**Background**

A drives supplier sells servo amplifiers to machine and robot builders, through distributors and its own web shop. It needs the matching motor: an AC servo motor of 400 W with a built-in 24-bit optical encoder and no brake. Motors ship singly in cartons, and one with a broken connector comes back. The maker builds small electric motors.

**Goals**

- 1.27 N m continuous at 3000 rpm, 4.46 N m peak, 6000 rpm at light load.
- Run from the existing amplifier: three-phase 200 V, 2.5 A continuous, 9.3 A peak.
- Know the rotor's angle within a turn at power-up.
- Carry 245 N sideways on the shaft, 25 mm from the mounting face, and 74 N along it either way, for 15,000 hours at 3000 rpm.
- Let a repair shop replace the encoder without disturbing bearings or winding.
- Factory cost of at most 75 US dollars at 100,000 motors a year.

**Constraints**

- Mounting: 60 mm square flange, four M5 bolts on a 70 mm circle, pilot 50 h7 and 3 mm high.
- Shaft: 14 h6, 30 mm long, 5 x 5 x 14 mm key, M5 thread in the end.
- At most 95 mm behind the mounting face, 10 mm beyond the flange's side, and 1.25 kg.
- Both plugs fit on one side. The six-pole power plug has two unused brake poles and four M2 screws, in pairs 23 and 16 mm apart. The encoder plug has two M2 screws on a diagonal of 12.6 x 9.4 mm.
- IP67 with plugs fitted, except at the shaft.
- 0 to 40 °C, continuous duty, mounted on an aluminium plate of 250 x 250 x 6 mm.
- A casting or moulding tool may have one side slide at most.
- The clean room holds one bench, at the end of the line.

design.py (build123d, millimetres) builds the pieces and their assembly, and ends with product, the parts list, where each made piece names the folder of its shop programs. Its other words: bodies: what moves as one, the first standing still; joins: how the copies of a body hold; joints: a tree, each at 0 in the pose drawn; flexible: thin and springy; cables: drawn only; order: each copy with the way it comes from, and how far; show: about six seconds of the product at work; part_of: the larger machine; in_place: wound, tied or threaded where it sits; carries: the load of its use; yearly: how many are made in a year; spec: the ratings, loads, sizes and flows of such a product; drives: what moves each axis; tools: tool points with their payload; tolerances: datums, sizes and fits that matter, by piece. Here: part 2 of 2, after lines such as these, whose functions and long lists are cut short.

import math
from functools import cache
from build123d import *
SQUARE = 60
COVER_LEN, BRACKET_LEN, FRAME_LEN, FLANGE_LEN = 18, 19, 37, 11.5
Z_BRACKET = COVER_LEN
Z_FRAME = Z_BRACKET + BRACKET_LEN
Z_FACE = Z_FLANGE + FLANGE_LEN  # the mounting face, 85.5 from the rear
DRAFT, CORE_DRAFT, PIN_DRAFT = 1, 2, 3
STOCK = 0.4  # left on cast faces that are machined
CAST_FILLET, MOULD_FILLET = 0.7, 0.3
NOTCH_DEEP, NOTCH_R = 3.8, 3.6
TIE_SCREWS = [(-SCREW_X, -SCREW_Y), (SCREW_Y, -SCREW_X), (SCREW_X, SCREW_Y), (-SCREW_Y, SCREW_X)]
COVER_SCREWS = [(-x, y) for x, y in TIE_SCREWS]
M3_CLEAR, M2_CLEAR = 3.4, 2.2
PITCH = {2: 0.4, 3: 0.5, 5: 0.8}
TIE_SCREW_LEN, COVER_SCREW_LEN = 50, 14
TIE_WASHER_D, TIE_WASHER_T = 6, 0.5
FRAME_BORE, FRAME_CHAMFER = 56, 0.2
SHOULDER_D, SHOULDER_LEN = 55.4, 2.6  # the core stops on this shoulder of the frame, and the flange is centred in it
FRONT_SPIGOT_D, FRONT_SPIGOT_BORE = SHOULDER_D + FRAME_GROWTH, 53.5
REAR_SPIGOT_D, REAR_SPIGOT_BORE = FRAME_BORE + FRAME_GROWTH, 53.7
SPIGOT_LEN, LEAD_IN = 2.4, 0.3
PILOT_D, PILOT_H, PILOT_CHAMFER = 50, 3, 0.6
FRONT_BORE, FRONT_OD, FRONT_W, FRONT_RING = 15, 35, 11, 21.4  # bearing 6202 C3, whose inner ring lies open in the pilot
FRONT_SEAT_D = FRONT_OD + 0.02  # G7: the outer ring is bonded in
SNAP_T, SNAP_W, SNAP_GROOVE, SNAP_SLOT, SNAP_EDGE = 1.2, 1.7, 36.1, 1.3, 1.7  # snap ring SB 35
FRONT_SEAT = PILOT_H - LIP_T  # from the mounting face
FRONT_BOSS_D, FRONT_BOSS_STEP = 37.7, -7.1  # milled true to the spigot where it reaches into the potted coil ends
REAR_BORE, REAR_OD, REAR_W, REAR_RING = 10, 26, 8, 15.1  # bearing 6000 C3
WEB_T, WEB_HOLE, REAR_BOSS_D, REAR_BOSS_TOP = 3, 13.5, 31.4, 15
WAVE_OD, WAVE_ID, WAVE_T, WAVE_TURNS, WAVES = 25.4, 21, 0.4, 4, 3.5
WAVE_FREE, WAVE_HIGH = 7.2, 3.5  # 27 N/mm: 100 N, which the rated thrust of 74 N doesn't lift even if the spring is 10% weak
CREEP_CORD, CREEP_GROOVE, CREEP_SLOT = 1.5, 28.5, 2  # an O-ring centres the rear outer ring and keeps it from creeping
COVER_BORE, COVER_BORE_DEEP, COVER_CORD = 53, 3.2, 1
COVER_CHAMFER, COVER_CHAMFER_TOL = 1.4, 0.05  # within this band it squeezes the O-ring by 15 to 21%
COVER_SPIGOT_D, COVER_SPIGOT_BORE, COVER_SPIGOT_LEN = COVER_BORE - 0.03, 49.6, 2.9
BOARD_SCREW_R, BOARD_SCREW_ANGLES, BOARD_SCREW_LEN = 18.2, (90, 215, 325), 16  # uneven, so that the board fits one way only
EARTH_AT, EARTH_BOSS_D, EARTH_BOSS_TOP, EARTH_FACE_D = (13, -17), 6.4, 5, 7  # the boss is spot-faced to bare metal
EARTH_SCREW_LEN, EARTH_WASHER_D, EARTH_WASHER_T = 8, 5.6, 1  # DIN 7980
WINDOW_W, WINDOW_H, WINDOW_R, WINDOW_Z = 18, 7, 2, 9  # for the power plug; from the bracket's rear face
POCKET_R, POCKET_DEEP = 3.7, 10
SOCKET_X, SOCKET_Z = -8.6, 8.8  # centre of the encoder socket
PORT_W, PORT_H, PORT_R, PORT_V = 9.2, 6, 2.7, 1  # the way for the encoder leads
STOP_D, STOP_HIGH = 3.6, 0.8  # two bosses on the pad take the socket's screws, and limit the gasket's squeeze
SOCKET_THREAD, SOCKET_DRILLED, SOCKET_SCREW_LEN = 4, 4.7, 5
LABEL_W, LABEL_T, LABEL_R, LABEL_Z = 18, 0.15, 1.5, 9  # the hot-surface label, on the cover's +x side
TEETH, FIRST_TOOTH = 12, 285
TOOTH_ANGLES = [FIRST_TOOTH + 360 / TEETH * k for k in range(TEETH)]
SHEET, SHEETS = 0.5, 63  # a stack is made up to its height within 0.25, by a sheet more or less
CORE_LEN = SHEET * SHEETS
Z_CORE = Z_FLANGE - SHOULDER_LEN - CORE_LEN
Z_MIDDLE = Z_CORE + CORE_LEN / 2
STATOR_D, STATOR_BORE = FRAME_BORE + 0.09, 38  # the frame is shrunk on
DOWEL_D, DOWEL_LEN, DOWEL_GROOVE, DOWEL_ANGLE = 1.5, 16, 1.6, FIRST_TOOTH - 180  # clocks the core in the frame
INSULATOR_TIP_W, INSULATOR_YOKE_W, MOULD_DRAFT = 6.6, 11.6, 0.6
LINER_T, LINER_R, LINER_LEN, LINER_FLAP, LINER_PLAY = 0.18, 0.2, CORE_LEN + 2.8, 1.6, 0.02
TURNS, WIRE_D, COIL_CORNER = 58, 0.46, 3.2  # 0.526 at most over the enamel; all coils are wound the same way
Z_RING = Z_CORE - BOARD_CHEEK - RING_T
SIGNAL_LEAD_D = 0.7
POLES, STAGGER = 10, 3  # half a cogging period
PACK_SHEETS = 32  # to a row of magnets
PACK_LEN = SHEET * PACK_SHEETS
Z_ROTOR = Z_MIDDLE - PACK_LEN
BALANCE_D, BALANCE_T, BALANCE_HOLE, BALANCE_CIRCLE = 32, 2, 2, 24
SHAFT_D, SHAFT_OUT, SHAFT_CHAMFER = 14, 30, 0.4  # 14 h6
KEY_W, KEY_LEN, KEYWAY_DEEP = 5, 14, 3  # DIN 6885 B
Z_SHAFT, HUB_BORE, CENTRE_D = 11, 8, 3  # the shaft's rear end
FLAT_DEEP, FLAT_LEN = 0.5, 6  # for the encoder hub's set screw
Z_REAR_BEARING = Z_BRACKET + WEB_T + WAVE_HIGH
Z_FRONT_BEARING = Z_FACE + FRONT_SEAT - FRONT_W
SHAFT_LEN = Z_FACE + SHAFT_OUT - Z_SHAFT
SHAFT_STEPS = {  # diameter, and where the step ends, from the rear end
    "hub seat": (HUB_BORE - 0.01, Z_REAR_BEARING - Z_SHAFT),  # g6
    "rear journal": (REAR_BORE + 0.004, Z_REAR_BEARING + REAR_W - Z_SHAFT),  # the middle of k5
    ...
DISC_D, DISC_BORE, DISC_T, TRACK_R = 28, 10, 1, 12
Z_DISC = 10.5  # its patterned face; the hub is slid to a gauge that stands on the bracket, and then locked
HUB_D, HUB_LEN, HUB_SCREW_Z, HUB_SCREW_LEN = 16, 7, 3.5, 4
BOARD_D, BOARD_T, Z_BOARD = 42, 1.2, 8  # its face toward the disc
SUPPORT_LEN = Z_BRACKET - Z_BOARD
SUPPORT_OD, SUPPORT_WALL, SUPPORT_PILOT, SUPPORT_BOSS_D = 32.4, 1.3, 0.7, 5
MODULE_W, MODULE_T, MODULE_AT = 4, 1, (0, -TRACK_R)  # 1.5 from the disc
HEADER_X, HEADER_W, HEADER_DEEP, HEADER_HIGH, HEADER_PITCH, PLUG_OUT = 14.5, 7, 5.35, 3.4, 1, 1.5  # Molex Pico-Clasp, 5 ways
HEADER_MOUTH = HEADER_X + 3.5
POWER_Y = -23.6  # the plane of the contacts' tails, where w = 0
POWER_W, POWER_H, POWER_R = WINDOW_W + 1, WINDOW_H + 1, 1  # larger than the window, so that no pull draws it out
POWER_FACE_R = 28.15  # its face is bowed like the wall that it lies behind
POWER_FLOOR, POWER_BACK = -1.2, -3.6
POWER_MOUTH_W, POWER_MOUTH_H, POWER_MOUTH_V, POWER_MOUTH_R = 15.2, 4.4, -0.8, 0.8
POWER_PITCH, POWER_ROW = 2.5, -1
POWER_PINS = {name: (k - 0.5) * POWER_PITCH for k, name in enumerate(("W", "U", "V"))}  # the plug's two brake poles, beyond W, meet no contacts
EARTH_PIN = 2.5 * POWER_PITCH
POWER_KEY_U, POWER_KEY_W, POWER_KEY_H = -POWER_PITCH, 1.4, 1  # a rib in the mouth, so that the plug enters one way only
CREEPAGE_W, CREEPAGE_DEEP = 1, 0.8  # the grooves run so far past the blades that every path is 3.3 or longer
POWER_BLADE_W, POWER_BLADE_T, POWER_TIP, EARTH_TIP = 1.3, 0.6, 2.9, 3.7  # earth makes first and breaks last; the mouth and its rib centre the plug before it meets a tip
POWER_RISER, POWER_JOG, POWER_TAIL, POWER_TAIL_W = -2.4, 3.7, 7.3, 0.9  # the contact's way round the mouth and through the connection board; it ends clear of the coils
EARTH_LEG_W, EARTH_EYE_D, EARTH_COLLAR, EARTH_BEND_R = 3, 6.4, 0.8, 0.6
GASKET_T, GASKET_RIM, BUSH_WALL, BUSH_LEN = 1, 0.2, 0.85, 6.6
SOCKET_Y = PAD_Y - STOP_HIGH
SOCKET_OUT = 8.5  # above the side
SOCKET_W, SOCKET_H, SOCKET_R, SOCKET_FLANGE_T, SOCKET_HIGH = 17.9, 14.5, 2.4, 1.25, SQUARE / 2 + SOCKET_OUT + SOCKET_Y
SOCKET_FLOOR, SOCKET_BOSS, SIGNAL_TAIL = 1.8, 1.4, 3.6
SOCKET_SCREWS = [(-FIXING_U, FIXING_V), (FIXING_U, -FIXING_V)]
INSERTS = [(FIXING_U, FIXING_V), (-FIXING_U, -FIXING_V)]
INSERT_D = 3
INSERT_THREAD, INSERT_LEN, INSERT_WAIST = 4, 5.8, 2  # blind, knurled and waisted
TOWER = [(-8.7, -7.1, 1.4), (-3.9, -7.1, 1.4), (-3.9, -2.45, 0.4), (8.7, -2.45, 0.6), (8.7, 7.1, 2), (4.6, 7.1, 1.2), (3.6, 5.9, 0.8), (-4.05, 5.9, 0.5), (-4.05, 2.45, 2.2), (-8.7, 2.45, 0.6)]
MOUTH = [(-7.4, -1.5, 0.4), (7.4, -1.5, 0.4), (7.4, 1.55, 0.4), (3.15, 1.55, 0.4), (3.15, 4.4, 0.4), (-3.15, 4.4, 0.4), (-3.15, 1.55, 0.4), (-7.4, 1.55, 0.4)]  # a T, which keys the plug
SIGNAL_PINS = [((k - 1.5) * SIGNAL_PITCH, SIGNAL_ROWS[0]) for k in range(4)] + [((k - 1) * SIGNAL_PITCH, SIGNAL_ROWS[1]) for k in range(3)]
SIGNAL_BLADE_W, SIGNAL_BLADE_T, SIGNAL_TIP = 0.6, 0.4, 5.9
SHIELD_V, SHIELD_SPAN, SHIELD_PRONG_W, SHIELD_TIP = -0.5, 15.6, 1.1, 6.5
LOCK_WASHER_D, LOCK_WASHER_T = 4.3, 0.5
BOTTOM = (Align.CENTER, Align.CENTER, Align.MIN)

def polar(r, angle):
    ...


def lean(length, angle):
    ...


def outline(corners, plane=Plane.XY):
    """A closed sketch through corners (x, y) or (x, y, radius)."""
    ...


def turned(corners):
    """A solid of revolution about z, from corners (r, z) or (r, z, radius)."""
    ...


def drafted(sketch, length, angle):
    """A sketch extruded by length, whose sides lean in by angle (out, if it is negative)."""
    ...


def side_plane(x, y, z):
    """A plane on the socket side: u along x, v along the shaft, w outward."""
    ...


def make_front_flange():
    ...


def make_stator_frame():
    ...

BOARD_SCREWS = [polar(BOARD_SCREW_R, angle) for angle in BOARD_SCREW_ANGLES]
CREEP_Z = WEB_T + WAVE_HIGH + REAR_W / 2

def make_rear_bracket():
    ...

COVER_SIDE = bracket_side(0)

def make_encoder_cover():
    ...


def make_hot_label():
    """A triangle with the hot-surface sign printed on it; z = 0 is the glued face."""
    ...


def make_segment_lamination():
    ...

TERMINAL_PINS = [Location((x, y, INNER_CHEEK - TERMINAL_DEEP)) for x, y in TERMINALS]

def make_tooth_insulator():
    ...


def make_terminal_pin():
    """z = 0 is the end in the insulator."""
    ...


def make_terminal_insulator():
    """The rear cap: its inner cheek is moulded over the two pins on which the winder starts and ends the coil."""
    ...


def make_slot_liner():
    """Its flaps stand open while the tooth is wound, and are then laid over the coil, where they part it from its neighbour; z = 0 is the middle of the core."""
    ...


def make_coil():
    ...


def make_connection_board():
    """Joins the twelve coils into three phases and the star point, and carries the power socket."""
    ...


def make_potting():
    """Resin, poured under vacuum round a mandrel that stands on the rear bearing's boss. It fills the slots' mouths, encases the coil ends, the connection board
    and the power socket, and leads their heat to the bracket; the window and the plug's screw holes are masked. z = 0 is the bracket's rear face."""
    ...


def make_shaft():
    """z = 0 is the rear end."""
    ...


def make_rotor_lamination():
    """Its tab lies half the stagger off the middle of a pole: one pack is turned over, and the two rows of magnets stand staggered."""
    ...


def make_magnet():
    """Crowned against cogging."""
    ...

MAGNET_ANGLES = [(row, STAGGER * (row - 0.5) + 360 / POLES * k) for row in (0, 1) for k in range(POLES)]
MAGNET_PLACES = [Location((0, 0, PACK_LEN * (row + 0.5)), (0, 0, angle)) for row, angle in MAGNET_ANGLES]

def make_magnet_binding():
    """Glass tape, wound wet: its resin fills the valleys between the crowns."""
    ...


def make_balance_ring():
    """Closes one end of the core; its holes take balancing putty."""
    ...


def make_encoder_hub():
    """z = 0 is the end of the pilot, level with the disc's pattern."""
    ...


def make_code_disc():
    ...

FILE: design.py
def make_board_support():
    """Carries the board over the disc and keeps dust off it; z = 0 lies on the board."""
    high, slope = SUPPORT_LEN + SUPPORT_PILOT, lean(SUPPORT_LEN + SUPPORT_PILOT, MOULD_DRAFT)
    outer, inner = SUPPORT_OD / 2, SUPPORT_OD / 2 - SUPPORT_WALL
    with BuildPart() as support:
        add(turned([(inner + slope, 0), (outer + slope, 0), (outer, high - LEAD_IN), (outer - LEAD_IN, high), (inner, high)]))
        with Locations(*BOARD_SCREWS):
            Cone(SUPPORT_BOSS_D / 2 + slope, SUPPORT_BOSS_D / 2, SUPPORT_LEN, align=BOTTOM)
            Cone(M2_CLEAR / 2 + 0.05 + slope, M2_CLEAR / 2 + 0.05, SUPPORT_LEN, align=BOTTOM, mode=Mode.SUBTRACT)
    return support.part


def make_encoder_board():
    """The optical module and its capacitors are on its underside, all other parts on top."""
    with BuildPart() as board:
        Cylinder(BOARD_D / 2, BOARD_T, align=BOTTOM)
        with Locations(*BOARD_SCREWS):
            Hole(M2_CLEAR / 2)
    return board.part


def make_optical_module():
    with BuildPart() as module:
        Box(MODULE_W, MODULE_W, MODULE_T, align=BOTTOM)
    return module.part


def make_board_header():
    """Its mouth is at x = 0 and opens toward +x."""
    with BuildPart() as header:
        Box(HEADER_DEEP, HEADER_W, HEADER_HIGH, align=(Align.MAX, Align.CENTER, Align.MIN))
        with Locations((0, 0, HEADER_HIGH / 2)):
            Box(3, HEADER_W - 1, HEADER_HIGH - 1, align=(Align.MAX, Align.CENTER, Align.CENTER), mode=Mode.SUBTRACT)
    return header.part


def make_lead_plug():
    with BuildPart() as plug:
        with Locations((0, 0, HEADER_HIGH / 2)):
            Box(3, HEADER_W - 1, HEADER_HIGH - 1, align=(Align.MAX, Align.CENTER, Align.CENTER))
            Box(PLUG_OUT, HEADER_W - 1, HEADER_HIGH - 0.6, align=(Align.MIN, Align.CENTER, Align.CENTER))
    return plug.part


# ================================================================ sockets; z = 0 is the plane of the power contacts' tails, or the face that the encoder socket sits on, and z points outward
def blade(width, thickness, tail, tip, anchor):
    """A flat contact along z, with a pointed tip and two lugs that anchor it in the resin between the levels of anchor."""
    half, lug = width / 2, width / 2 + 0.25
    flank = [(half, -tail), (half, anchor[0]), (lug, anchor[0]), (lug, anchor[1]), (half, anchor[1]), (half, tip - width), (half / 2, tip)]
    with BuildPart() as contact:
        extrude(outline([*flank, *[(-x, z) for x, z in reversed(flank)]], Plane.XZ), amount=thickness / 2, both=True)
    return contact.part


def make_power_contact():
    """The blade lies along z. Behind the floor the strip rises, comes forward over the mouth, and rises again into the connection board."""
    half, tail, r = POWER_BLADE_W / 2, POWER_TAIL_W / 2, POWER_BLADE_T / 2
    with BuildPart() as contact:
        extrude(outline([(-half, POWER_RISER - tail, r), (POWER_JOG + tail, POWER_RISER - tail, r), (POWER_JOG + tail, -tail, r), (POWER_TAIL - tail, -tail), (POWER_TAIL, -tail / 2),
                         (POWER_TAIL, tail / 2), (POWER_TAIL - tail, tail), (POWER_JOG - tail, tail, r), (POWER_JOG - tail, POWER_RISER + tail, r), (half, POWER_RISER + tail, r),
                         (half, POWER_TIP - POWER_BLADE_W), (half / 2, POWER_TIP), (-half / 2, POWER_TIP), (-half, POWER_TIP - POWER_BLADE_W)], Plane.XZ), amount=r, both=True)
    return contact.part


EARTH_DROP = WINDOW_Z + POWER_ROW - EARTH_BOSS_TOP  # from the blade's middle to the foot's sole
EARTH_REACH, EARTH_BEHIND = EARTH_AT[0] - EARTH_PIN, POWER_Y - EARTH_AT[1]


def earth_blade():
    """The flat part of the earth contact, down to its bend."""
    knee = POWER_BLADE_T + EARTH_BEND_R - EARTH_DROP
    with BuildPart() as flat:
        add(blade(POWER_BLADE_W, POWER_BLADE_T, EARTH_LEG_W / 2 - EARTH_BEHIND, EARTH_TIP, (POWER_RISER - 0.5, POWER_RISER + 0.5)))
        with Locations((0, 0, EARTH_BEHIND)):
            Box(-knee, POWER_BLADE_T, EARTH_LEG_W, align=(Align.MAX, Align.CENTER, Align.CENTER))
    return flat.part


def make_earth_contact():
    """The blade lies along z. Behind the socket its leg is bent to a foot, whose tapped collar takes the earth screw."""
    t, radius = POWER_BLADE_T, EARTH_BEND_R + POWER_BLADE_T
    with BuildPart() as contact:
        add(earth_blade())
        revolve(contact.faces().sort_by(Axis.X)[0], Axis((radius - EARTH_DROP, t / 2 - radius, 0), (0, 0, 1)), 90)
        with BuildSketch(Plane((-EARTH_DROP, -EARTH_REACH, EARTH_BEHIND), x_dir=(0, 1, 0), z_dir=(1, 0, 0))) as foot:
            Circle(EARTH_EYE_D / 2)
            Rectangle(EARTH_REACH + t / 2 - radius, EARTH_LEG_W, align=(Align.MIN, Align.CENTER))
        extrude(amount=t)
        with Locations(foot.workplanes[0]):
            Cylinder((3 + t) / 2, t + EARTH_COLLAR, align=BOTTOM)
            Hole(1.5)  # M3
    return contact.part


def make_signal_contact():
    return blade(SIGNAL_BLADE_W, SIGNAL_BLADE_T, SIGNAL_TAIL, SIGNAL_TIP, (-0.3, 0.7))


def make_shield_contact():
    """Two prongs meet the plug's shell at the ends of the mouth; one tail takes the earth lead."""
    outer, inner, tail = SHIELD_SPAN / 2, SHIELD_SPAN / 2 - SHIELD_PRONG_W, SIGNAL_BLADE_W / 2
    flank = [(tail, -SIGNAL_TAIL), (tail, 0.5), (outer, 0.5), (outer, SHIELD_TIP), (inner + 0.5, SHIELD_TIP), (inner, SHIELD_TIP - 0.8), (inner, 1.3)]
    with BuildPart() as contact:
        extrude(outline([*flank, *[(-x, z) for x, z in reversed(flank)]], Plane.XZ), amount=SIGNAL_BLADE_T / 2, both=True)
    return contact.part


POWER_CONTACTS = [Location((u, POWER_ROW, 0), (0, 0, 90)) for u in POWER_PINS.values()]
EARTH_CONTACT = Location((EARTH_PIN, POWER_ROW, 0), (0, 0, 90))
SIGNAL_CONTACTS = [Location((u, v, 0)) for u, v in SIGNAL_PINS]
SHIELD_CONTACT = Location((0, SHIELD_V, 0))
SOCKET_INSERTS = [Location((u, v, SOCKET_HIGH)) for u, v in INSERTS]


POWER_HIGH = POWER_FACE_R + POWER_Y


@cache
def power_socket_blank():
    with BuildPart() as blank:
        with BuildSketch(mode=Mode.PRIVATE) as plan:
            RectangleRounded(POWER_W, POWER_H, POWER_R)
        add(drafted(plan.sketch, POWER_HIGH + 1, MOULD_DRAFT))
        add(drafted(plan.sketch, POWER_BACK, MOULD_DRAFT))
        with Locations((0, 0, POWER_Y)):
            Cylinder(POWER_FACE_R, 2 * POWER_H, rotation=(90, 0, 0), mode=Mode.INTERSECT)
    return blank.part


@cache
def power_mouth():
    """What the mould's core forms: the mouth with its key, and the grooves between the contacts."""
    with BuildPart() as mouth:
        with BuildSketch(Plane.XY.offset(POWER_HIGH), mode=Mode.PRIVATE) as plan:
            with Locations((0, POWER_MOUTH_V)):
                RectangleRounded(POWER_MOUTH_W, POWER_MOUTH_H, POWER_MOUTH_R)
            with Locations((POWER_KEY_U, POWER_MOUTH_V + POWER_MOUTH_H / 2)):
                SlotOverall(2 * POWER_KEY_H, POWER_KEY_W, rotation=90, mode=Mode.SUBTRACT)
        add(drafted(plan.sketch, POWER_FLOOR - POWER_HIGH, MOULD_DRAFT))
        with BuildSketch(Plane.XY.offset(POWER_FLOOR), mode=Mode.PRIVATE) as plan:
            with Locations(*[(u + POWER_PITCH / 2, POWER_ROW + 0.05) for u in POWER_PINS.values()]):
                SlotOverall(POWER_BLADE_W + 2 * CREEPAGE_W + 0.6, CREEPAGE_W, rotation=90)
        add(drafted(plan.sketch, -CREEPAGE_DEEP, MOULD_DRAFT))
    return mouth.part


def power_socket_body():
    with BuildPart() as body:
        add(power_socket_blank())
        add(power_mouth(), mode=Mode.SUBTRACT)
        chamfer(body.faces().filter_by(GeomType.CYLINDER).sort_by(SortBy.AREA)[-1].inner_wires()[0].edges(), LEAD_IN)
    return body.part


def make_power_socket():
    with BuildPart() as socket:
        add(power_socket_body())
        with Locations(*POWER_CONTACTS):
            add(make_power_contact(), mode=Mode.SUBTRACT)
        with Locations(EARTH_CONTACT):
            add(make_earth_contact(), mode=Mode.SUBTRACT)
    return socket.part


def port_plan(inset=0, z=0):
    with BuildSketch(Plane.XY.offset(z)) as plan:
        with Locations((0, PORT_V)):
            RectangleRounded(PORT_W - 2 * inset, PORT_H - 2 * inset, PORT_R - inset)
    return plan.sketch


def encoder_socket_body():
    with BuildPart() as body:
        with BuildSketch(mode=Mode.PRIVATE) as plan:
            RectangleRounded(SOCKET_W, SOCKET_H, SOCKET_R)
        add(drafted(plan.sketch, SOCKET_FLANGE_T, DRAFT))
        add(drafted(outline(TOWER), SOCKET_HIGH, MOULD_DRAFT))
        add(drafted(port_plan(BUSH_WALL + 0.1), -SOCKET_BOSS, PIN_DRAFT))  # locates it in the gasket's bush
        add(drafted(outline(MOUTH, Plane.XY.offset(SOCKET_HIGH)), SOCKET_FLOOR - SOCKET_HIGH, MOULD_DRAFT), mode=Mode.SUBTRACT)
        fillet(body.edges().filter_by_position(Axis.Z, SOCKET_FLOOR - 0.01, SOCKET_FLOOR + 0.01), MOULD_FILLET)
        with Locations(*SOCKET_SCREWS):
            Hole(M2_CLEAR / 2)
        with Locations(*SOCKET_INSERTS):
            Hole(1, INSERT_THREAD)  # the pins on which the inserts stand in the mould
    return body.part


def make_encoder_socket():
    with BuildPart() as socket:
        add(encoder_socket_body())
        with Locations(*SIGNAL_CONTACTS):
            add(make_signal_contact(), mode=Mode.SUBTRACT)
        with Locations(SHIELD_CONTACT):
            add(make_shield_contact(), mode=Mode.SUBTRACT)
        with Locations(*SOCKET_INSERTS):
            add(make_insert(), mode=Mode.SUBTRACT)
    return socket.part


def bush_bore():
    return drafted(port_plan(BUSH_WALL - lean(GASKET_T, CORE_DRAFT), GASKET_T), -GASKET_T - BUSH_LEN, CORE_DRAFT)[0]


def make_socket_gasket():
    """Seals the socket on its pad; its bush lines the port, and keeps the leads off the metal."""
    with BuildPart() as gasket:
        with BuildSketch():
            RectangleRounded(SOCKET_W + 2 * GASKET_RIM, SOCKET_H + 2 * GASKET_RIM, SOCKET_R + GASKET_RIM)
            with Locations(*SOCKET_SCREWS):
                Circle(STOP_D / 2 + 0.05, mode=Mode.SUBTRACT)
        extrude(amount=GASKET_T)
        add(drafted(port_plan(), -BUSH_LEN, CORE_DRAFT))
        add(bush_bore(), mode=Mode.SUBTRACT)
    return gasket.part


# ================================================================ standard parts
def screw(d, length, head, socket):
    """head: its corners (r, z) from the rim up. socket: across flats and depth of a hexagon, or None for a cross recess."""
    top, tip = head[-1][1], 0.12 * d
    with BuildPart() as part:
        add(turned([(0, -length), (d / 2 - tip, -length), (d / 2, tip - length), (d / 2, 0), *head, (0, top)]))
        with BuildSketch(Plane.XY.offset(top)):
            if socket:
                RegularPolygon(socket[0] / 2, 6, major_radius=False)
            else:
                Rectangle(d, 0.25 * d)
                Rectangle(0.25 * d, d)
        extrude(amount=-(socket[1] if socket else 0.5 * d), mode=Mode.SUBTRACT)
    return part.part


CAP_M3 = [(2.75, 0), (2.75, 2.7), (2.5, 3)]
BUTTON_M3 = [(2.85, 0), (2.85, 0.25), (2.6, 0.66), (2, 1.25), (1.25, 1.65)]
PAN_M2 = [(2, 0), (2, 0.72), (1.7, 1.25), (1.2, 1.6)]


def make_tie_screw():
    return screw(3, TIE_SCREW_LEN, CAP_M3, (2.5, 1.65))  # its head is knurled


def make_cover_screw():
    return screw(3, COVER_SCREW_LEN, BUTTON_M3, (2, 1.1))


def make_hub_screw():
    return screw(3, HUB_SCREW_LEN, [(1.25, 0.01)], (1.5, 1.6))


def make_earth_screw():
    return screw(3, EARTH_SCREW_LEN, BUTTON_M3, (2, 1.1))


def make_board_screw():
    return screw(2, BOARD_SCREW_LEN, PAN_M2, None)


def make_socket_screw():
    return screw(2, SOCKET_SCREW_LEN, PAN_M2, None)


def make_tie_washer():
    with BuildPart() as washer:
        Cylinder(TIE_WASHER_D / 2, TIE_WASHER_T, align=BOTTOM)
        Hole(1.6)
    return washer.part


def split_washer(bore, outside, thickness):
    """Pressed flat, as under its screw."""
    with BuildPart() as washer:
        Cylinder(outside / 2, thickness, align=BOTTOM)
        Hole(bore / 2)
        Box(outside, 0.2, 2 * thickness, align=(Align.MIN, Align.CENTER, Align.MIN), mode=Mode.SUBTRACT)
    return washer.part


def make_lock_washer():
    return split_washer(2.1, LOCK_WASHER_D, LOCK_WASHER_T)


def make_earth_washer():
    return split_washer(3.1, EARTH_WASHER_D, EARTH_WASHER_T)


def make_insert():
    outer, waist, neck, foot = INSERT_D / 2, INSERT_WAIST / 2, -INSERT_THREAD - 0.4, 0.6 - INSERT_LEN
    with BuildPart() as insert:
        add(turned([(0, 0), (outer, 0), (outer, neck), (waist, neck), (waist, foot), (outer, foot), (outer, -INSERT_LEN), (0, -INSERT_LEN)]))
        Hole(1, INSERT_THREAD)
    return insert.part


def ball_race(bore, outside):
    """The radius of the balls' circle, and that of a ball."""
    return (bore + outside) / 4, 0.15 * (outside - bore)


def inner_ring(bore, land, outside, width):
    circle, ball = ball_race(bore, outside)
    with BuildPart() as ring:
        Cylinder(land / 2, width, align=BOTTOM)
        chamfer(ring.edges().filter_by(GeomType.CIRCLE), 0.5)
        Hole(bore / 2)
        with Locations((0, 0, width / 2)):
            Torus(circle, ball + 0.02, mode=Mode.SUBTRACT)
    return ring.part


def outer_ring(bore, land, outside, width):
    with BuildPart() as ring:
        Cylinder(outside / 2, width, align=BOTTOM)
        chamfer(ring.edges().filter_by(GeomType.CIRCLE), 0.3)
        Hole(land / 2 + 0.05)
        with Locations((0, 0, width / 2)):
            Torus(*ball_race(bore, outside))
    return ring.part


def make_front_inner_ring():
    return inner_ring(FRONT_BORE, FRONT_RING, FRONT_OD, FRONT_W)


def make_front_outer_ring():
    return outer_ring(FRONT_BORE, FRONT_RING, FRONT_OD, FRONT_W)


def make_rear_inner_ring():
    return inner_ring(REAR_BORE, REAR_RING, REAR_OD, REAR_W)


def make_rear_outer_ring():
    return outer_ring(REAR_BORE, REAR_RING, REAR_OD, REAR_W)


def make_wave_spring():
    """One flat wire in level turns, each of which stands with its troughs on the crests of the one before."""
    rise, halves, steps = WAVE_HIGH / WAVE_TURNS, round(2 * WAVES), 6
    levels = [k // halves * rise + k % 2 * (rise - WAVE_T - 0.02) for k in range(halves * WAVE_TURNS)]
    path = [(360 / halves * (k + s / steps), a + (b - a) * (1 - math.cos(math.pi * s / steps)) / 2) for k, (a, b) in enumerate(zip(levels, levels[1:])) for s in range(steps)]
    rims = [Edge.make_spline([(*polar(d / 2, angle), z) for angle, z in path]) for d in (WAVE_ID, WAVE_OD)]
    with BuildPart() as spring:
        extrude(Face.make_surface_from_curves(*rims), amount=WAVE_T, dir=(0, 0, 1))
    return spring.part


def make_snap_ring():
    with BuildPart() as ring:
        Cylinder(SNAP_GROOVE / 2, SNAP_T, align=BOTTOM)
        Hole(SNAP_GROOVE / 2 - SNAP_W)
        Box(SNAP_GROOVE, 4 * SNAP_W, SNAP_T, align=(Align.MIN, Align.CENTER, Align.MIN), mode=Mode.SUBTRACT)
    return ring.part


def make_dowel():
    with BuildPart() as dowel:
        Cylinder(DOWEL_D / 2, DOWEL_LEN, align=BOTTOM)
        chamfer(dowel.edges().filter_by(GeomType.CIRCLE), DOWEL_D / 10)
    return dowel.part


def make_key():
    with BuildPart() as key:
        Box(KEY_W, KEY_W, KEY_LEN, align=(Align.MIN, Align.CENTER, Align.MAX))
        chamfer(key.edges().filter_by(Axis.Z), 0.25)
    return key.part


def seal_seat(leg):
    """From the corner of a chamfer to the middle of the O-ring that is crushed in it."""
    return leg * (1 - math.sqrt(0.5))


def make_bearing_o_ring():
    with BuildPart() as ring:
        Torus((REAR_OD + CREEP_GROOVE) / 4, CREEP_CORD / 2)
    return ring.part


def make_cover_o_ring():
    with BuildPart() as ring:
        Torus(COVER_BORE / 2 + seal_seat(COVER_CHAMFER), COVER_CORD / 2)
    return ring.part


# ================================================================ places
POWER_SOCKET = side_plane(0, POWER_Y, Z_BRACKET + WINDOW_Z).location
ENCODER_SOCKET = side_plane(SOCKET_X, SOCKET_Y, SOCKET_Z).location
EARTH_SCREW = Location((*EARTH_AT, Z_BRACKET), (180, 0, 0))
HUB_SCREW = Location((HUB_BORE / 2 - FLAT_DEEP + HUB_SCREW_LEN, 0, Z_DISC + HUB_SCREW_Z), (0, 90, 0))
HEADER = Location((HEADER_MOUTH, 0, Z_BOARD - BOARD_T), (180, 0, 0))
HOT_LABEL = Plane((COVER_SIDE - lean(COVER_LEN + STOCK - LABEL_Z, DRAFT), 0, LABEL_Z), x_dir=(0, 1, 0), z_dir=(1, 0, -lean(1, DRAFT))).location  # flat on the drafted side
FLIP = Location((0, 0, 0), (180, 0, 0))


def on_axis(z, angle=0):
    return Location((0, 0, z), (0, 0, angle))


if __name__ == "__main__":
    lamination, liner, coil = make_segment_lamination(), make_slot_liner(), make_coil()
    insulator, terminal_insulator, terminal_pin = make_tooth_insulator(), make_terminal_insulator(), make_terminal_pin()
    rotor_lamination, magnet, balance_ring = make_rotor_lamination(), make_magnet(), make_balance_ring()
    power_contact, signal_contact, insert, lock_washer = make_power_contact(), make_signal_contact(), make_insert(), make_lock_washer()
    tie_screw, tie_washer, cover_screw, board_screw, socket_screw = make_tie_screw(), make_tie_washer(), make_cover_screw(), make_board_screw(), make_socket_screw()
    assembly = Compound(children=[
        on_axis(Z_BRACKET) * make_rear_bracket(),  # Rear bracket-1
        on_axis(Z_FRAME) * make_stator_frame(),  # Stator frame-1
        on_axis(Z_FACE) * make_front_flange(),  # Front flange-1
        on_axis(0) * make_encoder_cover(),  # Encoder cover-1
        *[on_axis(Z_CORE + SHEET * k, angle) * lamination for angle in TOOTH_ANGLES for k in range(SHEETS)],  # Stator lamination
        Location((*polar(STATOR_D / 2, DOWEL_ANGLE), Z_MIDDLE - DOWEL_LEN / 2)) * make_dowel(),  # Core dowel-1
        *[on_axis(Z_CORE + CORE_LEN, angle) * insulator for angle in TOOTH_ANGLES],  # Tooth insulator
        *[on_axis(Z_CORE, angle) * FLIP * terminal_insulator for angle in TOOTH_ANGLES],  # Terminal insulator
        *[on_axis(Z_CORE, angle) * FLIP * place * terminal_pin for angle in TOOTH_ANGLES for place in TERMINAL_PINS],  # Terminal pin
        *[on_axis(Z_MIDDLE, angle) * flank * liner for angle in TOOTH_ANGLES for flank in (Location(), FLIP)],  # Slot liner
        *[on_axis(Z_MIDDLE, angle) * coil for angle in TOOTH_ANGLES],  # Stator coil
        on_axis(Z_RING) * make_connection_board(),  # Connection board-1
        on_axis(Z_BRACKET) * make_potting(),  # Stator potting-1
        on_axis(Z_SHAFT) * make_shaft(),  # Shaft-1
        Location((SHAFT_D / 2 - KEYWAY_DEEP, 0, Z_FACE + SHAFT_OUT)) * make_key(),  # Key-1
        *[on_axis(Z_MIDDLE) * pack * on_axis(SHEET * k - PACK_LEN) * rotor_lamination for pack in (Location(), FLIP) for k in range(PACK_SHEETS)],  # Rotor lamination
        *[on_axis(Z_ROTOR) * place * magnet for place in MAGNET_PLACES],  # Rotor magnet
        on_axis(Z_ROTOR) * make_magnet_binding(),  # Magnet binding-1
        *[on_axis(z) * balance_ring for z in (Z_MIDDLE + PACK_LEN, Z_ROTOR - BALANCE_T)],  # Balance ring
        on_axis(Z_FRONT_BEARING) * make_front_inner_ring(),  # Front bearing inner ring-1
        on_axis(Z_FRONT_BEARING) * make_front_outer_ring(),  # Front bearing outer ring-1
        on_axis(Z_FRONT_BEARING - SNAP_SLOT) * make_snap_ring(),  # Bearing snap ring-1
        on_axis(Z_REAR_BEARING) * make_rear_inner_ring(),  # Rear bearing inner ring-1
        on_axis(Z_REAR_BEARING) * make_rear_outer_ring(),  # Rear bearing outer ring-1
        on_axis(Z_BRACKET + WEB_T) * make_wave_spring(),  # Wave spring-1
        on_axis(Z_BRACKET + CREEP_Z) * make_bearing_o_ring(),  # Bearing O-ring-1
        on_axis(COVER_LEN - seal_seat(COVER_CHAMFER)) * make_cover_o_ring(),  # Cover O-ring-1
        *[Location((x, y, Z_FACE - NOTCH_DEEP)) * tie_washer for x, y in TIE_SCREWS],  # Tie washer
        *[Location((x, y, Z_FACE - NOTCH_DEEP + TIE_WASHER_T)) * tie_screw for x, y in TIE_SCREWS],  # Tie screw
        *[Location((x, y, POCKET_DEEP)) * FLIP * cover_screw for x, y in COVER_SCREWS],  # Cover screw
        EARTH_SCREW * make_earth_washer(),  # Earth washer-1
        EARTH_SCREW * on_axis(EARTH_WASHER_T) * make_earth_screw(),  # Earth screw-1
        POWER_SOCKET * make_power_socket(),  # Power socket-1
        *[POWER_SOCKET * place * power_contact for place in POWER_CONTACTS],  # Power contact
        POWER_SOCKET * EARTH_CONTACT * make_earth_contact(),  # Earth contact-1
        on_axis(Z_DISC) * make_encoder_hub(),  # Encoder hub-1
        on_axis(Z_DISC) * make_code_disc(),  # Encoder disc-1
        HUB_SCREW * make_hub_screw(),  # Hub screw, thread lock-1
        on_axis(Z_BOARD) * make_board_support(),  # Board support-1
        Location((0, 0, Z_BOARD), (0, 180, 0)) * make_encoder_board(),  # Encoder board-1
        Location((*MODULE_AT, Z_BOARD)) * make_optical_module(),  # Optical encoder module-1
        HEADER * make_board_header(),  # Board header-1
        HEADER * make_lead_plug(),  # Lead plug-1
        *[Location((x, y, Z_BOARD - BOARD_T)) * FLIP * board_screw for x, y in BOARD_SCREWS],  # Board screw
        ENCODER_SOCKET * on_axis(-(GASKET_T + STOP_HIGH) / 2) * make_socket_gasket(),  # Socket gasket-1
        ENCODER_SOCKET * make_encoder_socket(),  # Encoder socket-1
        *[ENCODER_SOCKET * place * signal_contact for place in SIGNAL_CONTACTS],  # Signal contact
        ENCODER_SOCKET * SHIELD_CONTACT * make_shield_contact(),  # Shield contact-1
        *[ENCODER_SOCKET * place * insert for place in SOCKET_INSERTS],  # Socket insert
        *[ENCODER_SOCKET * Location((u, v, SOCKET_FLANGE_T)) * lock_washer for u, v in SOCKET_SCREWS],  # Lock washer
        *[ENCODER_SOCKET * Location((u, v, SOCKET_FLANGE_T + LOCK_WASHER_T)) * socket_screw for u, v in SOCKET_SCREWS],  # Socket screw
        HOT_LABEL * make_hot_label(),  # Hot-surface label-1
    ])


# ================================================================ product
UP, DOWN, OUT = [0, 0, 1], [0, 0, -1], [0, -1, 0]


def copies(name, count, first=1):
    return [f"{name}-{k}" for k in range(first, first + count)]


def one_by_one(names, way, travel):
    return [{"put": [name], "from": way, "travel": travel} for name in names]


def stacked(names):
    return [{"put": names[:1]}, *one_by_one(names[1:], UP, 1)]


STACKS = [copies("Stator lamination", SHEETS, k * SHEETS + 1) for k in range(TEETH)]
PACKS = [copies("Rotor lamination", PACK_SHEETS, k * PACK_SHEETS + 1) for k in (0, 1)]
MAGNETS, COILS, PINS = copies("Rotor magnet", 2 * POLES), copies("Stator coil", TEETH), copies("Terminal pin", 2 * TEETH)

PHASE_CONTACTS = copies("Power contact", len(POWER_PINS))
SOCKET_METAL = [*copies("Signal contact", len(SIGNAL_PINS)), "Shield contact-1", *copies("Socket insert", 2)]
ROTOR = ["Shaft-1", "Key-1", *PACKS[0], *PACKS[1], *MAGNETS, "Magnet binding-1", *copies("Balance ring", 2), "Front bearing inner ring-1", "Rear bearing inner ring-1",
         "Encoder hub-1", "Encoder disc-1", "Hub screw, thread lock-1"]


def pinned_cap(k):
    return {"group": f"rear cap {k + 1}", "steps": [
        {"put": PINS[2 * k:2 * k + 2]},
        {"put": [f"Terminal insulator-{k + 1}"], "from": UP, "travel": 6}]}  # it is moulded round its pins


def wound_segment(k):
    return {"group": f"segment {k + 1}", "steps": [
        *stacked(STACKS[k]),
        {"put": copies("Slot liner", 2, 2 * k + 1), "from": UP, "travel": LINER_LEN + 3},
        {"put": [f"Tooth insulator-{k + 1}"], "from": UP, "travel": 6},
        {"put": [f"@rear cap {k + 1}"], "from": DOWN, "travel": 6},
        {"put": [COILS[k]], "in_place": "wound"}]}


def lead(d, colour, points):
    return {"d": d, "finish": f"{colour} plastic", "through": [["stator", list(at), list(way)] for at, way in points]}


def round_the_axis(r, angle, z, sense):
    """A point of a lead that runs round the axis, and its heading."""
    return (*polar(r, angle), z), (*polar(sense, angle + 90), 0)


def encoder_lead(k, colour, u, v):
    """From a contact's tail through the gasket's bush, and with slack round the board to the plug."""
    level, way_in = Z_BOARD - 1.6 + 0.85 * k, (HEADER_MOUTH + PLUG_OUT, (k - 2) * HEADER_PITCH, Z_BOARD - BOARD_T - HEADER_HIGH / 2)
    return lead(SIGNAL_LEAD_D, colour, [((SOCKET_X + u, SOCKET_Y + SIGNAL_TAIL - 0.3, SOCKET_Z + v), (0, 1, 0)),
                                        ((SOCKET_X + 1.2 * u - 0.9, -24.2, SOCKET_Z + (v + PORT_V) / 2), (0.2, 1, 0.15)),
                                        round_the_axis(19.9 + 0.8 * u, -88, level + 3.4, 1), round_the_axis(23.4, -55, level + 1.5, 1),
                                        round_the_axis(23.4, -16 + 2.4 * k, level - 0.6, 1), (way_in, (-1, 0, 0))])


BLACK = "#141415 paint"

product = {
    "name": "AC servo motor 400 W, 60 mm flange, with 24-bit encoder",
    "yearly": 100000,
    "part_of": "robot or machine axis with its servo amplifier",
    "pieces": {
        "Front flange": {"folder": "front_flange", "material": "aluminium A380", "finish": BLACK},  # mounting face and the pilot's rim are turned bright after painting
        "Stator frame": {"folder": "stator_frame", "material": "aluminium 6063-T6", "finish": BLACK},
        "Rear bracket": {"folder": "rear_bracket", "material": "aluminium A380", "finish": BLACK},
        "Encoder cover": {"folder": "encoder_cover", "material": "aluminium A380", "finish": BLACK},
        "Stator lamination": {"folder": "stator_lamination", "material": "electrical steel M400-50A", "finish": "steel"},
        "Tooth insulator": {"folder": "tooth_insulator", "material": "PPS-GF40", "finish": "#d9cfb4 plastic"},
        "Terminal insulator": {"folder": "terminal_insulator", "material": "PPS-GF40", "finish": "#d9cfb4 plastic"},
        "Terminal pin": {"bought": "tinned brass terminal pin 0.8 x 7", "material": "brass, tinned", "finish": "tinned", "grams": 0.03},
        "Slot liner": {"bought": f"aramid slot insulation paper {LINER_T} x 19, class H, slit roll", "material": "aramid paper", "finish": "#efe6cf plastic", "grams": 0.11},  # bought by the metre, as the wire is: the winder creases it and cuts it off
        "Stator coil": {"bought": f"enamelled copper winding wire {WIRE_D}, grade 2, class F, {TURNS} turns", "material": "copper", "finish": "copper", "grams": 7.8},
        "Core dowel": {"bought": f"ISO2338 {DOWEL_D}x{DOWEL_LEN}"},
        "Connection board": {"folder": "connection_board", "material": "FR4", "finish": "green plastic"},
        "Stator potting": {"bought": "filled epoxy potting resin, class F", "material": "epoxy resin", "finish": "#4a4038 plastic", "grams": 35},
        "Shaft": {"folder": "shaft", "material": "steel C45", "finish": "bright steel"},
        "Key": {"bought": "square-ended parallel key DIN6885 B 5 x 5 x 14, steel C45", "material": "steel C45", "finish": "bright steel", "grams": 2.7},
        "Rotor lamination": {"folder": "rotor_lamination", "material": "electrical steel M400-50A", "finish": "steel"},
        "Rotor magnet": {"bought": "sintered NdFeB arc magnet N48SH, nickel plated, 10.2 x 2.8 x 15.7", "material": "neodymium", "finish": "nickel", "grams": 3.05},
        "Magnet binding": {"bought": "resin-bonded glass binding tape 0.15", "material": "glass fibre tape", "finish": "clear", "grams": 1.5},
        "Balance ring": {"folder": "balance_ring", "material": "brass C260", "finish": "brass"},
        "Front bearing inner ring": {"bought": "BEARING 6202", "finish": "bright steel"},  # both bearings are sealed, with clearance C3
        "Front bearing outer ring": {"bought": "BEARING 6202", "finish": "black rubber"},
        "Rear bearing inner ring": {"bought": "BEARING 6000"},
        "Rear bearing outer ring": {"bought": "BEARING 6000"},
        "Bearing snap ring": {"bought": "flat snap ring for bores SB 35, 1.2 x 1.7, groove 36.1 x 1.3", "material": "spring steel", "finish": "blackened spring steel", "grams": 1.6, "flexible": True},
        "Wave spring": {"bought": f"crest-to-crest wave spring {WAVE_OD} x {WAVE_ID} x {WAVE_T}, {WAVE_TURNS} turns, free length {WAVE_FREE}, 100 N at {WAVE_HIGH}",
                        "material": "stainless spring steel", "finish": "bright steel", "grams": 1.95, "flexible": True},
        "Bearing O-ring": {"bought": "O-ring 26 x 1.5, FKM 75", "material": "rubber FKM", "finish": "black rubber", "grams": 0.28},
        "Cover O-ring": {"bought": "O-ring 52 x 1, NBR 70", "material": "rubber NBR", "finish": "black rubber", "grams": 0.16},
        "Tie washer": {"bought": "small washer M3, ISO 7092, 3.2 x 6 x 0.5", "material": "stainless steel 304", "finish": "bright steel", "grams": 0.08},
        "Tie screw": {"bought": f"ISO4762 M3x{TIE_SCREW_LEN}", "finish": "blackened steel"},  # tie, cover, hub and board screws go in with thread-locking adhesive
        "Cover screw": {"bought": f"ISO7380 M3x{COVER_SCREW_LEN}", "finish": "blackened steel"},
        "Earth washer": {"bought": "spring lock washer M3, DIN 7980, square section, 3.1 x 5.6 x 1", "material": "zinc steel", "finish": "zinc steel", "grams": 0.102},
        "Earth screw": {"bought": f"ISO7380 M3x{EARTH_SCREW_LEN}"},
        "Power socket": {"folder": "power_socket", "material": "PBT-GF30 V0", "finish": "#2b2e33 plastic"},
        "Power contact": {"folder": "power_contact", "material": "brass C260", "finish": "gold"},
        "Earth contact": {"folder": "earth_contact", "material": "brass C260", "finish": "gold"},
        "Encoder hub": {"folder": "encoder_hub", "material": "aluminium 6061-T6", "finish": "aluminium"},
        "Encoder disc": {"bought": "glass code disc 28 x 10 x 1, chromium, 2048 lines and an 11-bit absolute track", "material": "glass", "finish": "chrome", "grams": 1.3},
        "Hub screw, thread lock": {"bought": f"ISO4026 M3x{HUB_SCREW_LEN}"},
        "Board support": {"folder": "board_support", "material": "PPS-GF40", "finish": "#3a3a3c plastic"},
        "Encoder board": {"folder": "encoder_board", "material": "FR4", "finish": "green plastic"},
        "Optical encoder module": {"bought": "reflective absolute optical encoder chip with 13-bit interpolator, 24 bits over SPI, QFN-24, 3.3 V, 125 C", "material": "epoxy", "finish": "black plastic", "grams": 0.04},
        "Board header": {"bought": "Molex Pico-Clasp header 202396-0507, 5 ways, 1 A, 105 C", "material": "PA6", "finish": "white plastic", "grams": 0.1},
        "Lead plug": {"bought": "Molex Pico-Clasp plug 501330-0500, 5 ways, 1 A, 105 C", "material": "PBT", "finish": "white plastic", "grams": 0.1},
        "Board screw": {"bought": f"ISO7045 M2x{BOARD_SCREW_LEN}"},
        "Socket gasket": {"folder": "socket_gasket", "material": "rubber NBR", "finish": "black rubber"},
        "Encoder socket": {"folder": "encoder_socket", "material": "PBT-GF30 V0", "finish": "#1c1d20 plastic"},
        "Signal contact": {"folder": "signal_contact", "material": "phosphor bronze", "finish": "gold"},
        "Shield contact": {"folder": "shield_contact", "material": "phosphor bronze", "finish": "nickel"},
        "Socket insert": {"bought": f"blind mould-in insert M2, {INSERT_D} x {INSERT_LEN}, knurled", "material": "brass", "finish": "nickel", "grams": 0.21,
                          "threads": [{"male": False, "d": 2, "pitch": PITCH[2], "from": [0, 0, 0], "to": [0, 0, -INSERT_THREAD]}]},
        "Lock washer": {"bought": "spring lock washer M2, 2.1 x 4.3 x 0.5", "material": "spring steel", "finish": "nickel", "grams": 0.04},
        "Socket screw": {"bought": f"ISO7045 M2x{SOCKET_SCREW_LEN}", "finish": "nickel"},
        "Hot-surface label": {"bought": f"hot-surface warning label ISO 7010 W017, {LABEL_W} mm, self-adhesive polyester, 125 C", "material": "polyester film", "finish": "#f5c400 plastic", "grams": 0.03},
    },
    "bodies": {"stator": ["Rear bracket-1"], "rotor": ROTOR},
    "joins": [
        *[[a, b, "glue"] for stack in (*STACKS, *PACKS) for a, b in zip(stack, stack[1:])],  # the strip's bonding varnish is baked
        *[[stack[0], "Stator frame-1", "glue"] for stack in STACKS],
        ["Core dowel-1", "Stator frame-1", "glue"],
        *[[coil, f"{name}-{k + 1}", "tie"] for name in ("Tooth insulator", "Terminal insulator") for k, coil in enumerate(COILS)],
        *[[COILS[k // 2], f"Slot liner-{k + 1}", "tie"] for k in range(2 * TEETH)],
        *[[pin, f"Terminal insulator-{k // 2 + 1}", "overmould"] for k, pin in enumerate(PINS)],
        *[[pin, other, "solder"] for k, pin in enumerate(PINS) for other in (COILS[k // 2], "Connection board-1")],
        *[[contact, "Connection board-1", "solder"] for contact in PHASE_CONTACTS],
        *[["Stator potting-1", other, "glue"] for other in (*COILS, *[stack[0] for stack in STACKS], "Connection board-1", "Power socket-1", "Rear bracket-1")],  # it also bonds insulators and liners
        *[["Stator frame-1", shield, "glue"] for shield in ("Front flange-1", "Rear bracket-1")],  # liquid gasket on spigot and face seals both joints
        *[[ring, "Shaft-1", "press"] for ring in (*PACKS[0], *PACKS[1], *copies("Balance ring", 2), "Front bearing inner ring-1", "Rear bearing inner ring-1", "Key-1")],
        ["Front bearing outer ring-1", "Front flange-1", "glue"],  # retaining compound, cured against the lip
        *[[magnet, other, "glue"] for k, magnet in enumerate(MAGNETS) for other in (PACKS[k // POLES][PACK_SHEETS // 4], "Magnet binding-1")],
        ["Encoder disc-1", "Encoder hub-1", "glue"],
        ["Hot-surface label-1", "Encoder cover-1", "glue"],
        ["Optical encoder module-1", "Encoder board-1", "solder"],
        ["Board header-1", "Encoder board-1", "solder"],
        ["Lead plug-1", "Board header-1", "press"],  # the connector's own latch
        *[["Power socket-1", contact, "overmould"] for contact in (*PHASE_CONTACTS, "Earth contact-1")],
        *[["Encoder socket-1", metal, "overmould"] for metal in SOCKET_METAL],
    ],
    "joints": [{"name": "shaft", "type": "hinge", "on": "stator", "moves": "rotor", "at": [0, 0, Z_FACE], "axis": UP}],
    # A phase has 2.1 ohm cold. At the rated point the motor loses 72 W: on its 250 x 250 x 6 plate at 40 C the housing reaches about 100 C, the winding 120 C.
    "drives": [{"joint": "shaft", "by": ["Stator potting-1", "Magnet binding-1"], "rated": 1.27, "peak": 4.46, "speed": 18000, "brake": False}],
    "tools": [{"on": "Shaft-1", "at": [0, 0, Z_FACE + 25], "payload_kg": 7.5}],
    "carries": [{"on": ["Shaft-1"], "newtons": 74}],
    # Motor rail: 200 V three-phase from the amplifier, 2.5 A rated and 9.3 A peak. Power contacts U, V, W, soldered into the connection board; terminal pins,
    #   four coils a phase, star point. It has no leads, and is potted. Earth: the end contact, whose foot is screwed to the rear bracket. The two brake poles have no contacts.
    # Encoder rail: 5 V, 0.15 A from the amplifier. Signal contacts, five leads of 0.08 mm2, plug, encoder board: 5 V, 0 V, an RS-485 pair and
    #   the shield. Three contacts are spare. The absolute track gives the rotor's angle at power-up; its offset to the poles is measured
    #   against the back EMF at the final test, and stored in the controller. The stop circuit (safe torque off, dynamic brake) is the amplifier's.
    "cables": [
        encoder_lead(0, "red", *SIGNAL_PINS[3]),
        encoder_lead(1, "black", *SIGNAL_PINS[2]),
        encoder_lead(2, "green", 0, SHIELD_V),
        encoder_lead(3, "blue", *SIGNAL_PINS[6]),
        encoder_lead(4, "white", *SIGNAL_PINS[5]),
    ],
    "order": [
        *[pinned_cap(k) for k in range(TEETH)],
        *[wound_segment(k) for k in range(TEETH)],
        {"group": "power socket", "steps": [
            {"put": [*PHASE_CONTACTS, "Earth contact-1"]},
            {"put": ["Power socket-1"], "from": OUT, "travel": 10}]},  # it is moulded round its contacts
        {"group": "connection board", "steps": [
            {"put": ["Connection board-1"]},
            {"put": ["@power socket"], "from": DOWN, "travel": 10}]},  # soldered in a jig, before the coils cover its tails
        {"group": "stator", "steps": [
            {"put": ["@segment 1"]},
            *one_by_one([f"@segment {k + 1}" for k in range(1, TEETH)], UP, 52),  # round a mandrel of the bore's size, which holds the ring until the frame has cooled
            {"put": ["Core dowel-1"], "from": [*polar(1, DOWEL_ANGLE), 0], "travel": 4},
            {"put": ["Stator frame-1"], "from": UP, "travel": 45},
            {"put": ["@connection board"], "from": DOWN, "travel": 10}]},
        *[{"group": f"pack {k + 1}", "steps": stacked(pack if k == 0 else pack[::-1])} for k, pack in enumerate(PACKS)],
        {"group": "rotor", "steps": [
            {"put": ["Shaft-1"]},
            *one_by_one(["Balance ring-1", "@pack 2", "@pack 1"], DOWN, 66),
            *[{"put": [magnet], "from": [*polar(1, angle), 0], "travel": 10} for magnet, (_, angle) in zip(MAGNETS, MAGNET_ANGLES)],
            {"put": ["Balance ring-2"], "from": DOWN, "travel": 32},
            {"put": ["Magnet binding-1"], "in_place": "wound"},
            {"put": ["Rear bearing inner ring-1", "Rear bearing outer ring-1"], "from": DOWN, "travel": 24}]},
        {"group": "flange with rotor", "steps": [
            {"put": ["Front flange-1"]},
            {"put": ["Front bearing inner ring-1", "Front bearing outer ring-1"], "from": DOWN, "travel": 18},
            {"put": ["Bearing snap ring-1"], "from": DOWN, "travel": 8},
            {"put": ["@rotor"], "from": DOWN, "travel": 48}]},
        {"group": "encoder socket", "steps": [
            {"put": SOCKET_METAL},
            {"put": ["Encoder socket-1"], "from": OUT, "travel": 10}]},  # it is moulded round its contacts and inserts
        {"group": "cover with socket", "steps": [
            {"put": ["Encoder cover-1"]},
            {"put": ["Socket gasket-1"], "from": OUT, "travel": 10},
            {"put": ["@encoder socket"], "from": OUT, "travel": 8},  # with its leads soldered on; their plug passes the port
            {"put": copies("Lock washer", 2), "from": OUT, "travel": 8},
            {"put": copies("Socket screw", 2), "from": OUT, "travel": 14},
            {"put": ["Hot-surface label-1"], "from": [1, 0, 0], "travel": 5}]},
        {"group": "encoder board", "steps": [
            {"put": ["Encoder board-1"]},
            {"put": ["Optical encoder module-1"], "from": UP, "travel": 5},
            {"put": ["Board header-1"], "from": DOWN, "travel": 5}]},
        {"put": ["Rear bracket-1"]},
        {"put": ["@stator"], "from": UP, "travel": 20},  # the power socket slides down its channel, and clocks the stator to the bracket
        {"put": ["Earth washer-1"], "from": DOWN, "travel": 6},
        {"put": ["Earth screw-1"], "from": DOWN, "travel": 14},
        {"put": ["Stator potting-1"], "in_place": "poured"},
        {"put": ["Wave spring-1"], "from": UP, "travel": 60},
        {"put": ["Bearing O-ring-1"], "from": UP, "travel": 55},
        {"put": ["@flange with rotor"], "from": UP, "travel": 66},
        {"put": copies("Tie washer", 4), "from": UP, "travel": 8},
        {"put": copies("Tie screw", 4), "from": UP, "travel": TIE_SCREW_LEN + 8},
        {"put": ["Encoder hub-1"], "from": DOWN, "travel": 12},
        {"put": ["Hub screw, thread lock-1"], "from": [1, 0, 0], "travel": 8},
        {"put": ["Encoder disc-1"], "from": DOWN, "travel": 6},
        {"put": ["Board support-1"], "from": DOWN, "travel": 12},
        {"put": ["@encoder board"], "from": DOWN, "travel": 10},
        {"put": copies("Board screw", 3), "from": DOWN, "travel": BOARD_SCREW_LEN + 4},
        {"put": ["Cover O-ring-1"], "from": DOWN, "travel": 18},
        {"put": ["Lead plug-1"], "from": [1, 0, 0], "travel": 6},  # while the cover is held 20 off its seat
        {"put": ["@cover with socket"], "from": DOWN, "travel": 22},
        {"put": copies("Cover screw", 4), "from": DOWN, "travel": 26},
        {"put": ["Key-1"], "from": [1, 0, 0], "travel": 8},
    ],
    "show": [
        {"move": {"shaft": 90}, "seconds": 0.7},
        {"move": {"shaft": 180}, "seconds": 0.7},
        {"move": {"shaft": -180}, "seconds": 1.4},
        {"move": {"shaft": 1080}, "seconds": 3.2, "steady": True},
    ],
    "tolerances": {
        "Front flange": {"general": "ISO 2768-mK", "datums": [[SQUARE / 2 - 2, 0, 0], [PILOT_D / 2, 0, PILOT_H / 2]], "features": [
            {"at": [PILOT_D / 2, 0, PILOT_H / 2], "size": "h7"},
            {"at": [FRONT_SEAT_D / 2, 0, FRONT_SEAT - FRONT_W / 2], "size": "js7", "position": 0.03, "ra": 1.6},
            {"at": [FRONT_SPIGOT_D / 2, 0, -FLANGE_LEN - 1], "size": "js6", "position": 0.03},
            {"at": [FRONT_BOSS_D / 2, 0, FRONT_BOSS_STEP - 1], "size": "js9", "position": 0.05},
            {"at": [FRONT_OD / 2 - 1, 0, FRONT_SEAT], "place": 0.05},
            {"at": [SQUARE / 2 - 1, 0, -FLANGE_LEN], "place": 0.05}]},
        "Stator frame": {"general": "ISO 2768-mK", "datums": [[SQUARE / 2 - 0.5, 0, 0], [FRAME_BORE / 2, 0, FRAME_LEN / 2]], "features": [
            {"at": [FRAME_BORE / 2, 0, FRAME_LEN / 2], "size": "H7", "ra": 1.6},
            {"at": [SHOULDER_D / 2, 0, FRAME_LEN - SHOULDER_LEN / 2], "size": "H7", "position": 0.03},
            {"at": [(SHOULDER_D + FRAME_BORE) / 4, 0, FRAME_LEN - SHOULDER_LEN], "place": 0.05},
            {"at": [SQUARE / 2 - 0.5, 0, FRAME_LEN], "place": 0.05}]},
        "Rear bracket": {"general": "ISO 2768-mK", "datums": [[SQUARE / 2 - 1, 0, BRACKET_LEN], [REAR_SPIGOT_D / 2, 0, BRACKET_LEN + 1]], "features": [
            {"at": [REAR_SPIGOT_D / 2, 0, BRACKET_LEN + 1], "size": "js6"},
            {"at": [REAR_OD / 2, 0, CREEP_Z + CREEP_SLOT], "size": "H6", "position": 0.02, "ra": 0.8},
            {"at": [CREEP_GROOVE / 2, 0, CREEP_Z], "size": "H9"},
            {"at": [COVER_SPIGOT_D / 2, 0, -1], "size": "h8"},
            {"at": [WAVE_ID / 2, 0, WEB_T], "place": 0.05},
            {"at": [BOARD_SCREW_R, 0, 0], "place": 0.05}]},
        "Encoder cover": {"general": "ISO 2768-mK", "datums": [[COVER_SIDE - 1, 0, COVER_LEN], [COVER_BORE / 2, 0, COVER_LEN - COVER_CHAMFER - 1]], "features": [
            {"at": [COVER_BORE / 2, 0, COVER_LEN - COVER_CHAMFER - 1], "size": "H8"}]},  # the seal's chamfer is cut with this bore, and gauged with a cone
        "Shaft": {"general": "ISO 2768-mK", "datums": [[FRONT_BORE / 2 + 1, 0, SHAFT_STEPS["collar"][1]], [FRONT_BORE / 2, 0, SHAFT_STEPS["collar"][1] + FRONT_W / 2]], "features": [
            {"at": [-SHAFT_D / 2, 0, SHAFT_LEN - KEY_LEN], "size": "h6", "position": 0.02, "ra": 0.8},
            *[{"at": [-d / 2, 0, end - 3], "size": "js5", "position": 0.01, "ra": 0.4} for d, end in (SHAFT_STEPS[name] for name in ("front journal", "rear journal", "hub seat"))],
            {"at": [REAR_BORE / 2 + 0.5, 0, SHAFT_STEPS["rear journal"][1]], "place": 0.05}]},
        "Encoder hub": {"general": "ISO 2768-mK", "datums": [[HUB_D / 2 - 1, 0, DISC_T], [HUB_BORE / 2, 0, DISC_T]], "features": [
            {"at": [-HUB_BORE / 2, 0, HUB_SCREW_Z], "size": "H7"}]},
    },
    # The 200 V are the amplifier's, which is fused and limits the current, not the mains. IP67 holds with both plugs on, and not at the shaft
    "spec": {
        "size": [SQUARE, SQUARE + SOCKET_OUT, Z_FACE + SHAFT_OUT], "grams": 1100, "volts": 200, "watts": 400, "rpm": 6000, "ip": 67, "celsius": [0, 40],
        "mates": [["Front flange-1", "PCD 70"], ["Shaft-1", "M5"]],
        "loads": [{"on": "Shaft-1", "newtons": 245, "way": [0, 1, 0], "at": [0, -SHAFT_D / 2, Z_FACE + 25]}, {"joint": "shaft", "newton_metres": 4.46}],
    },
}
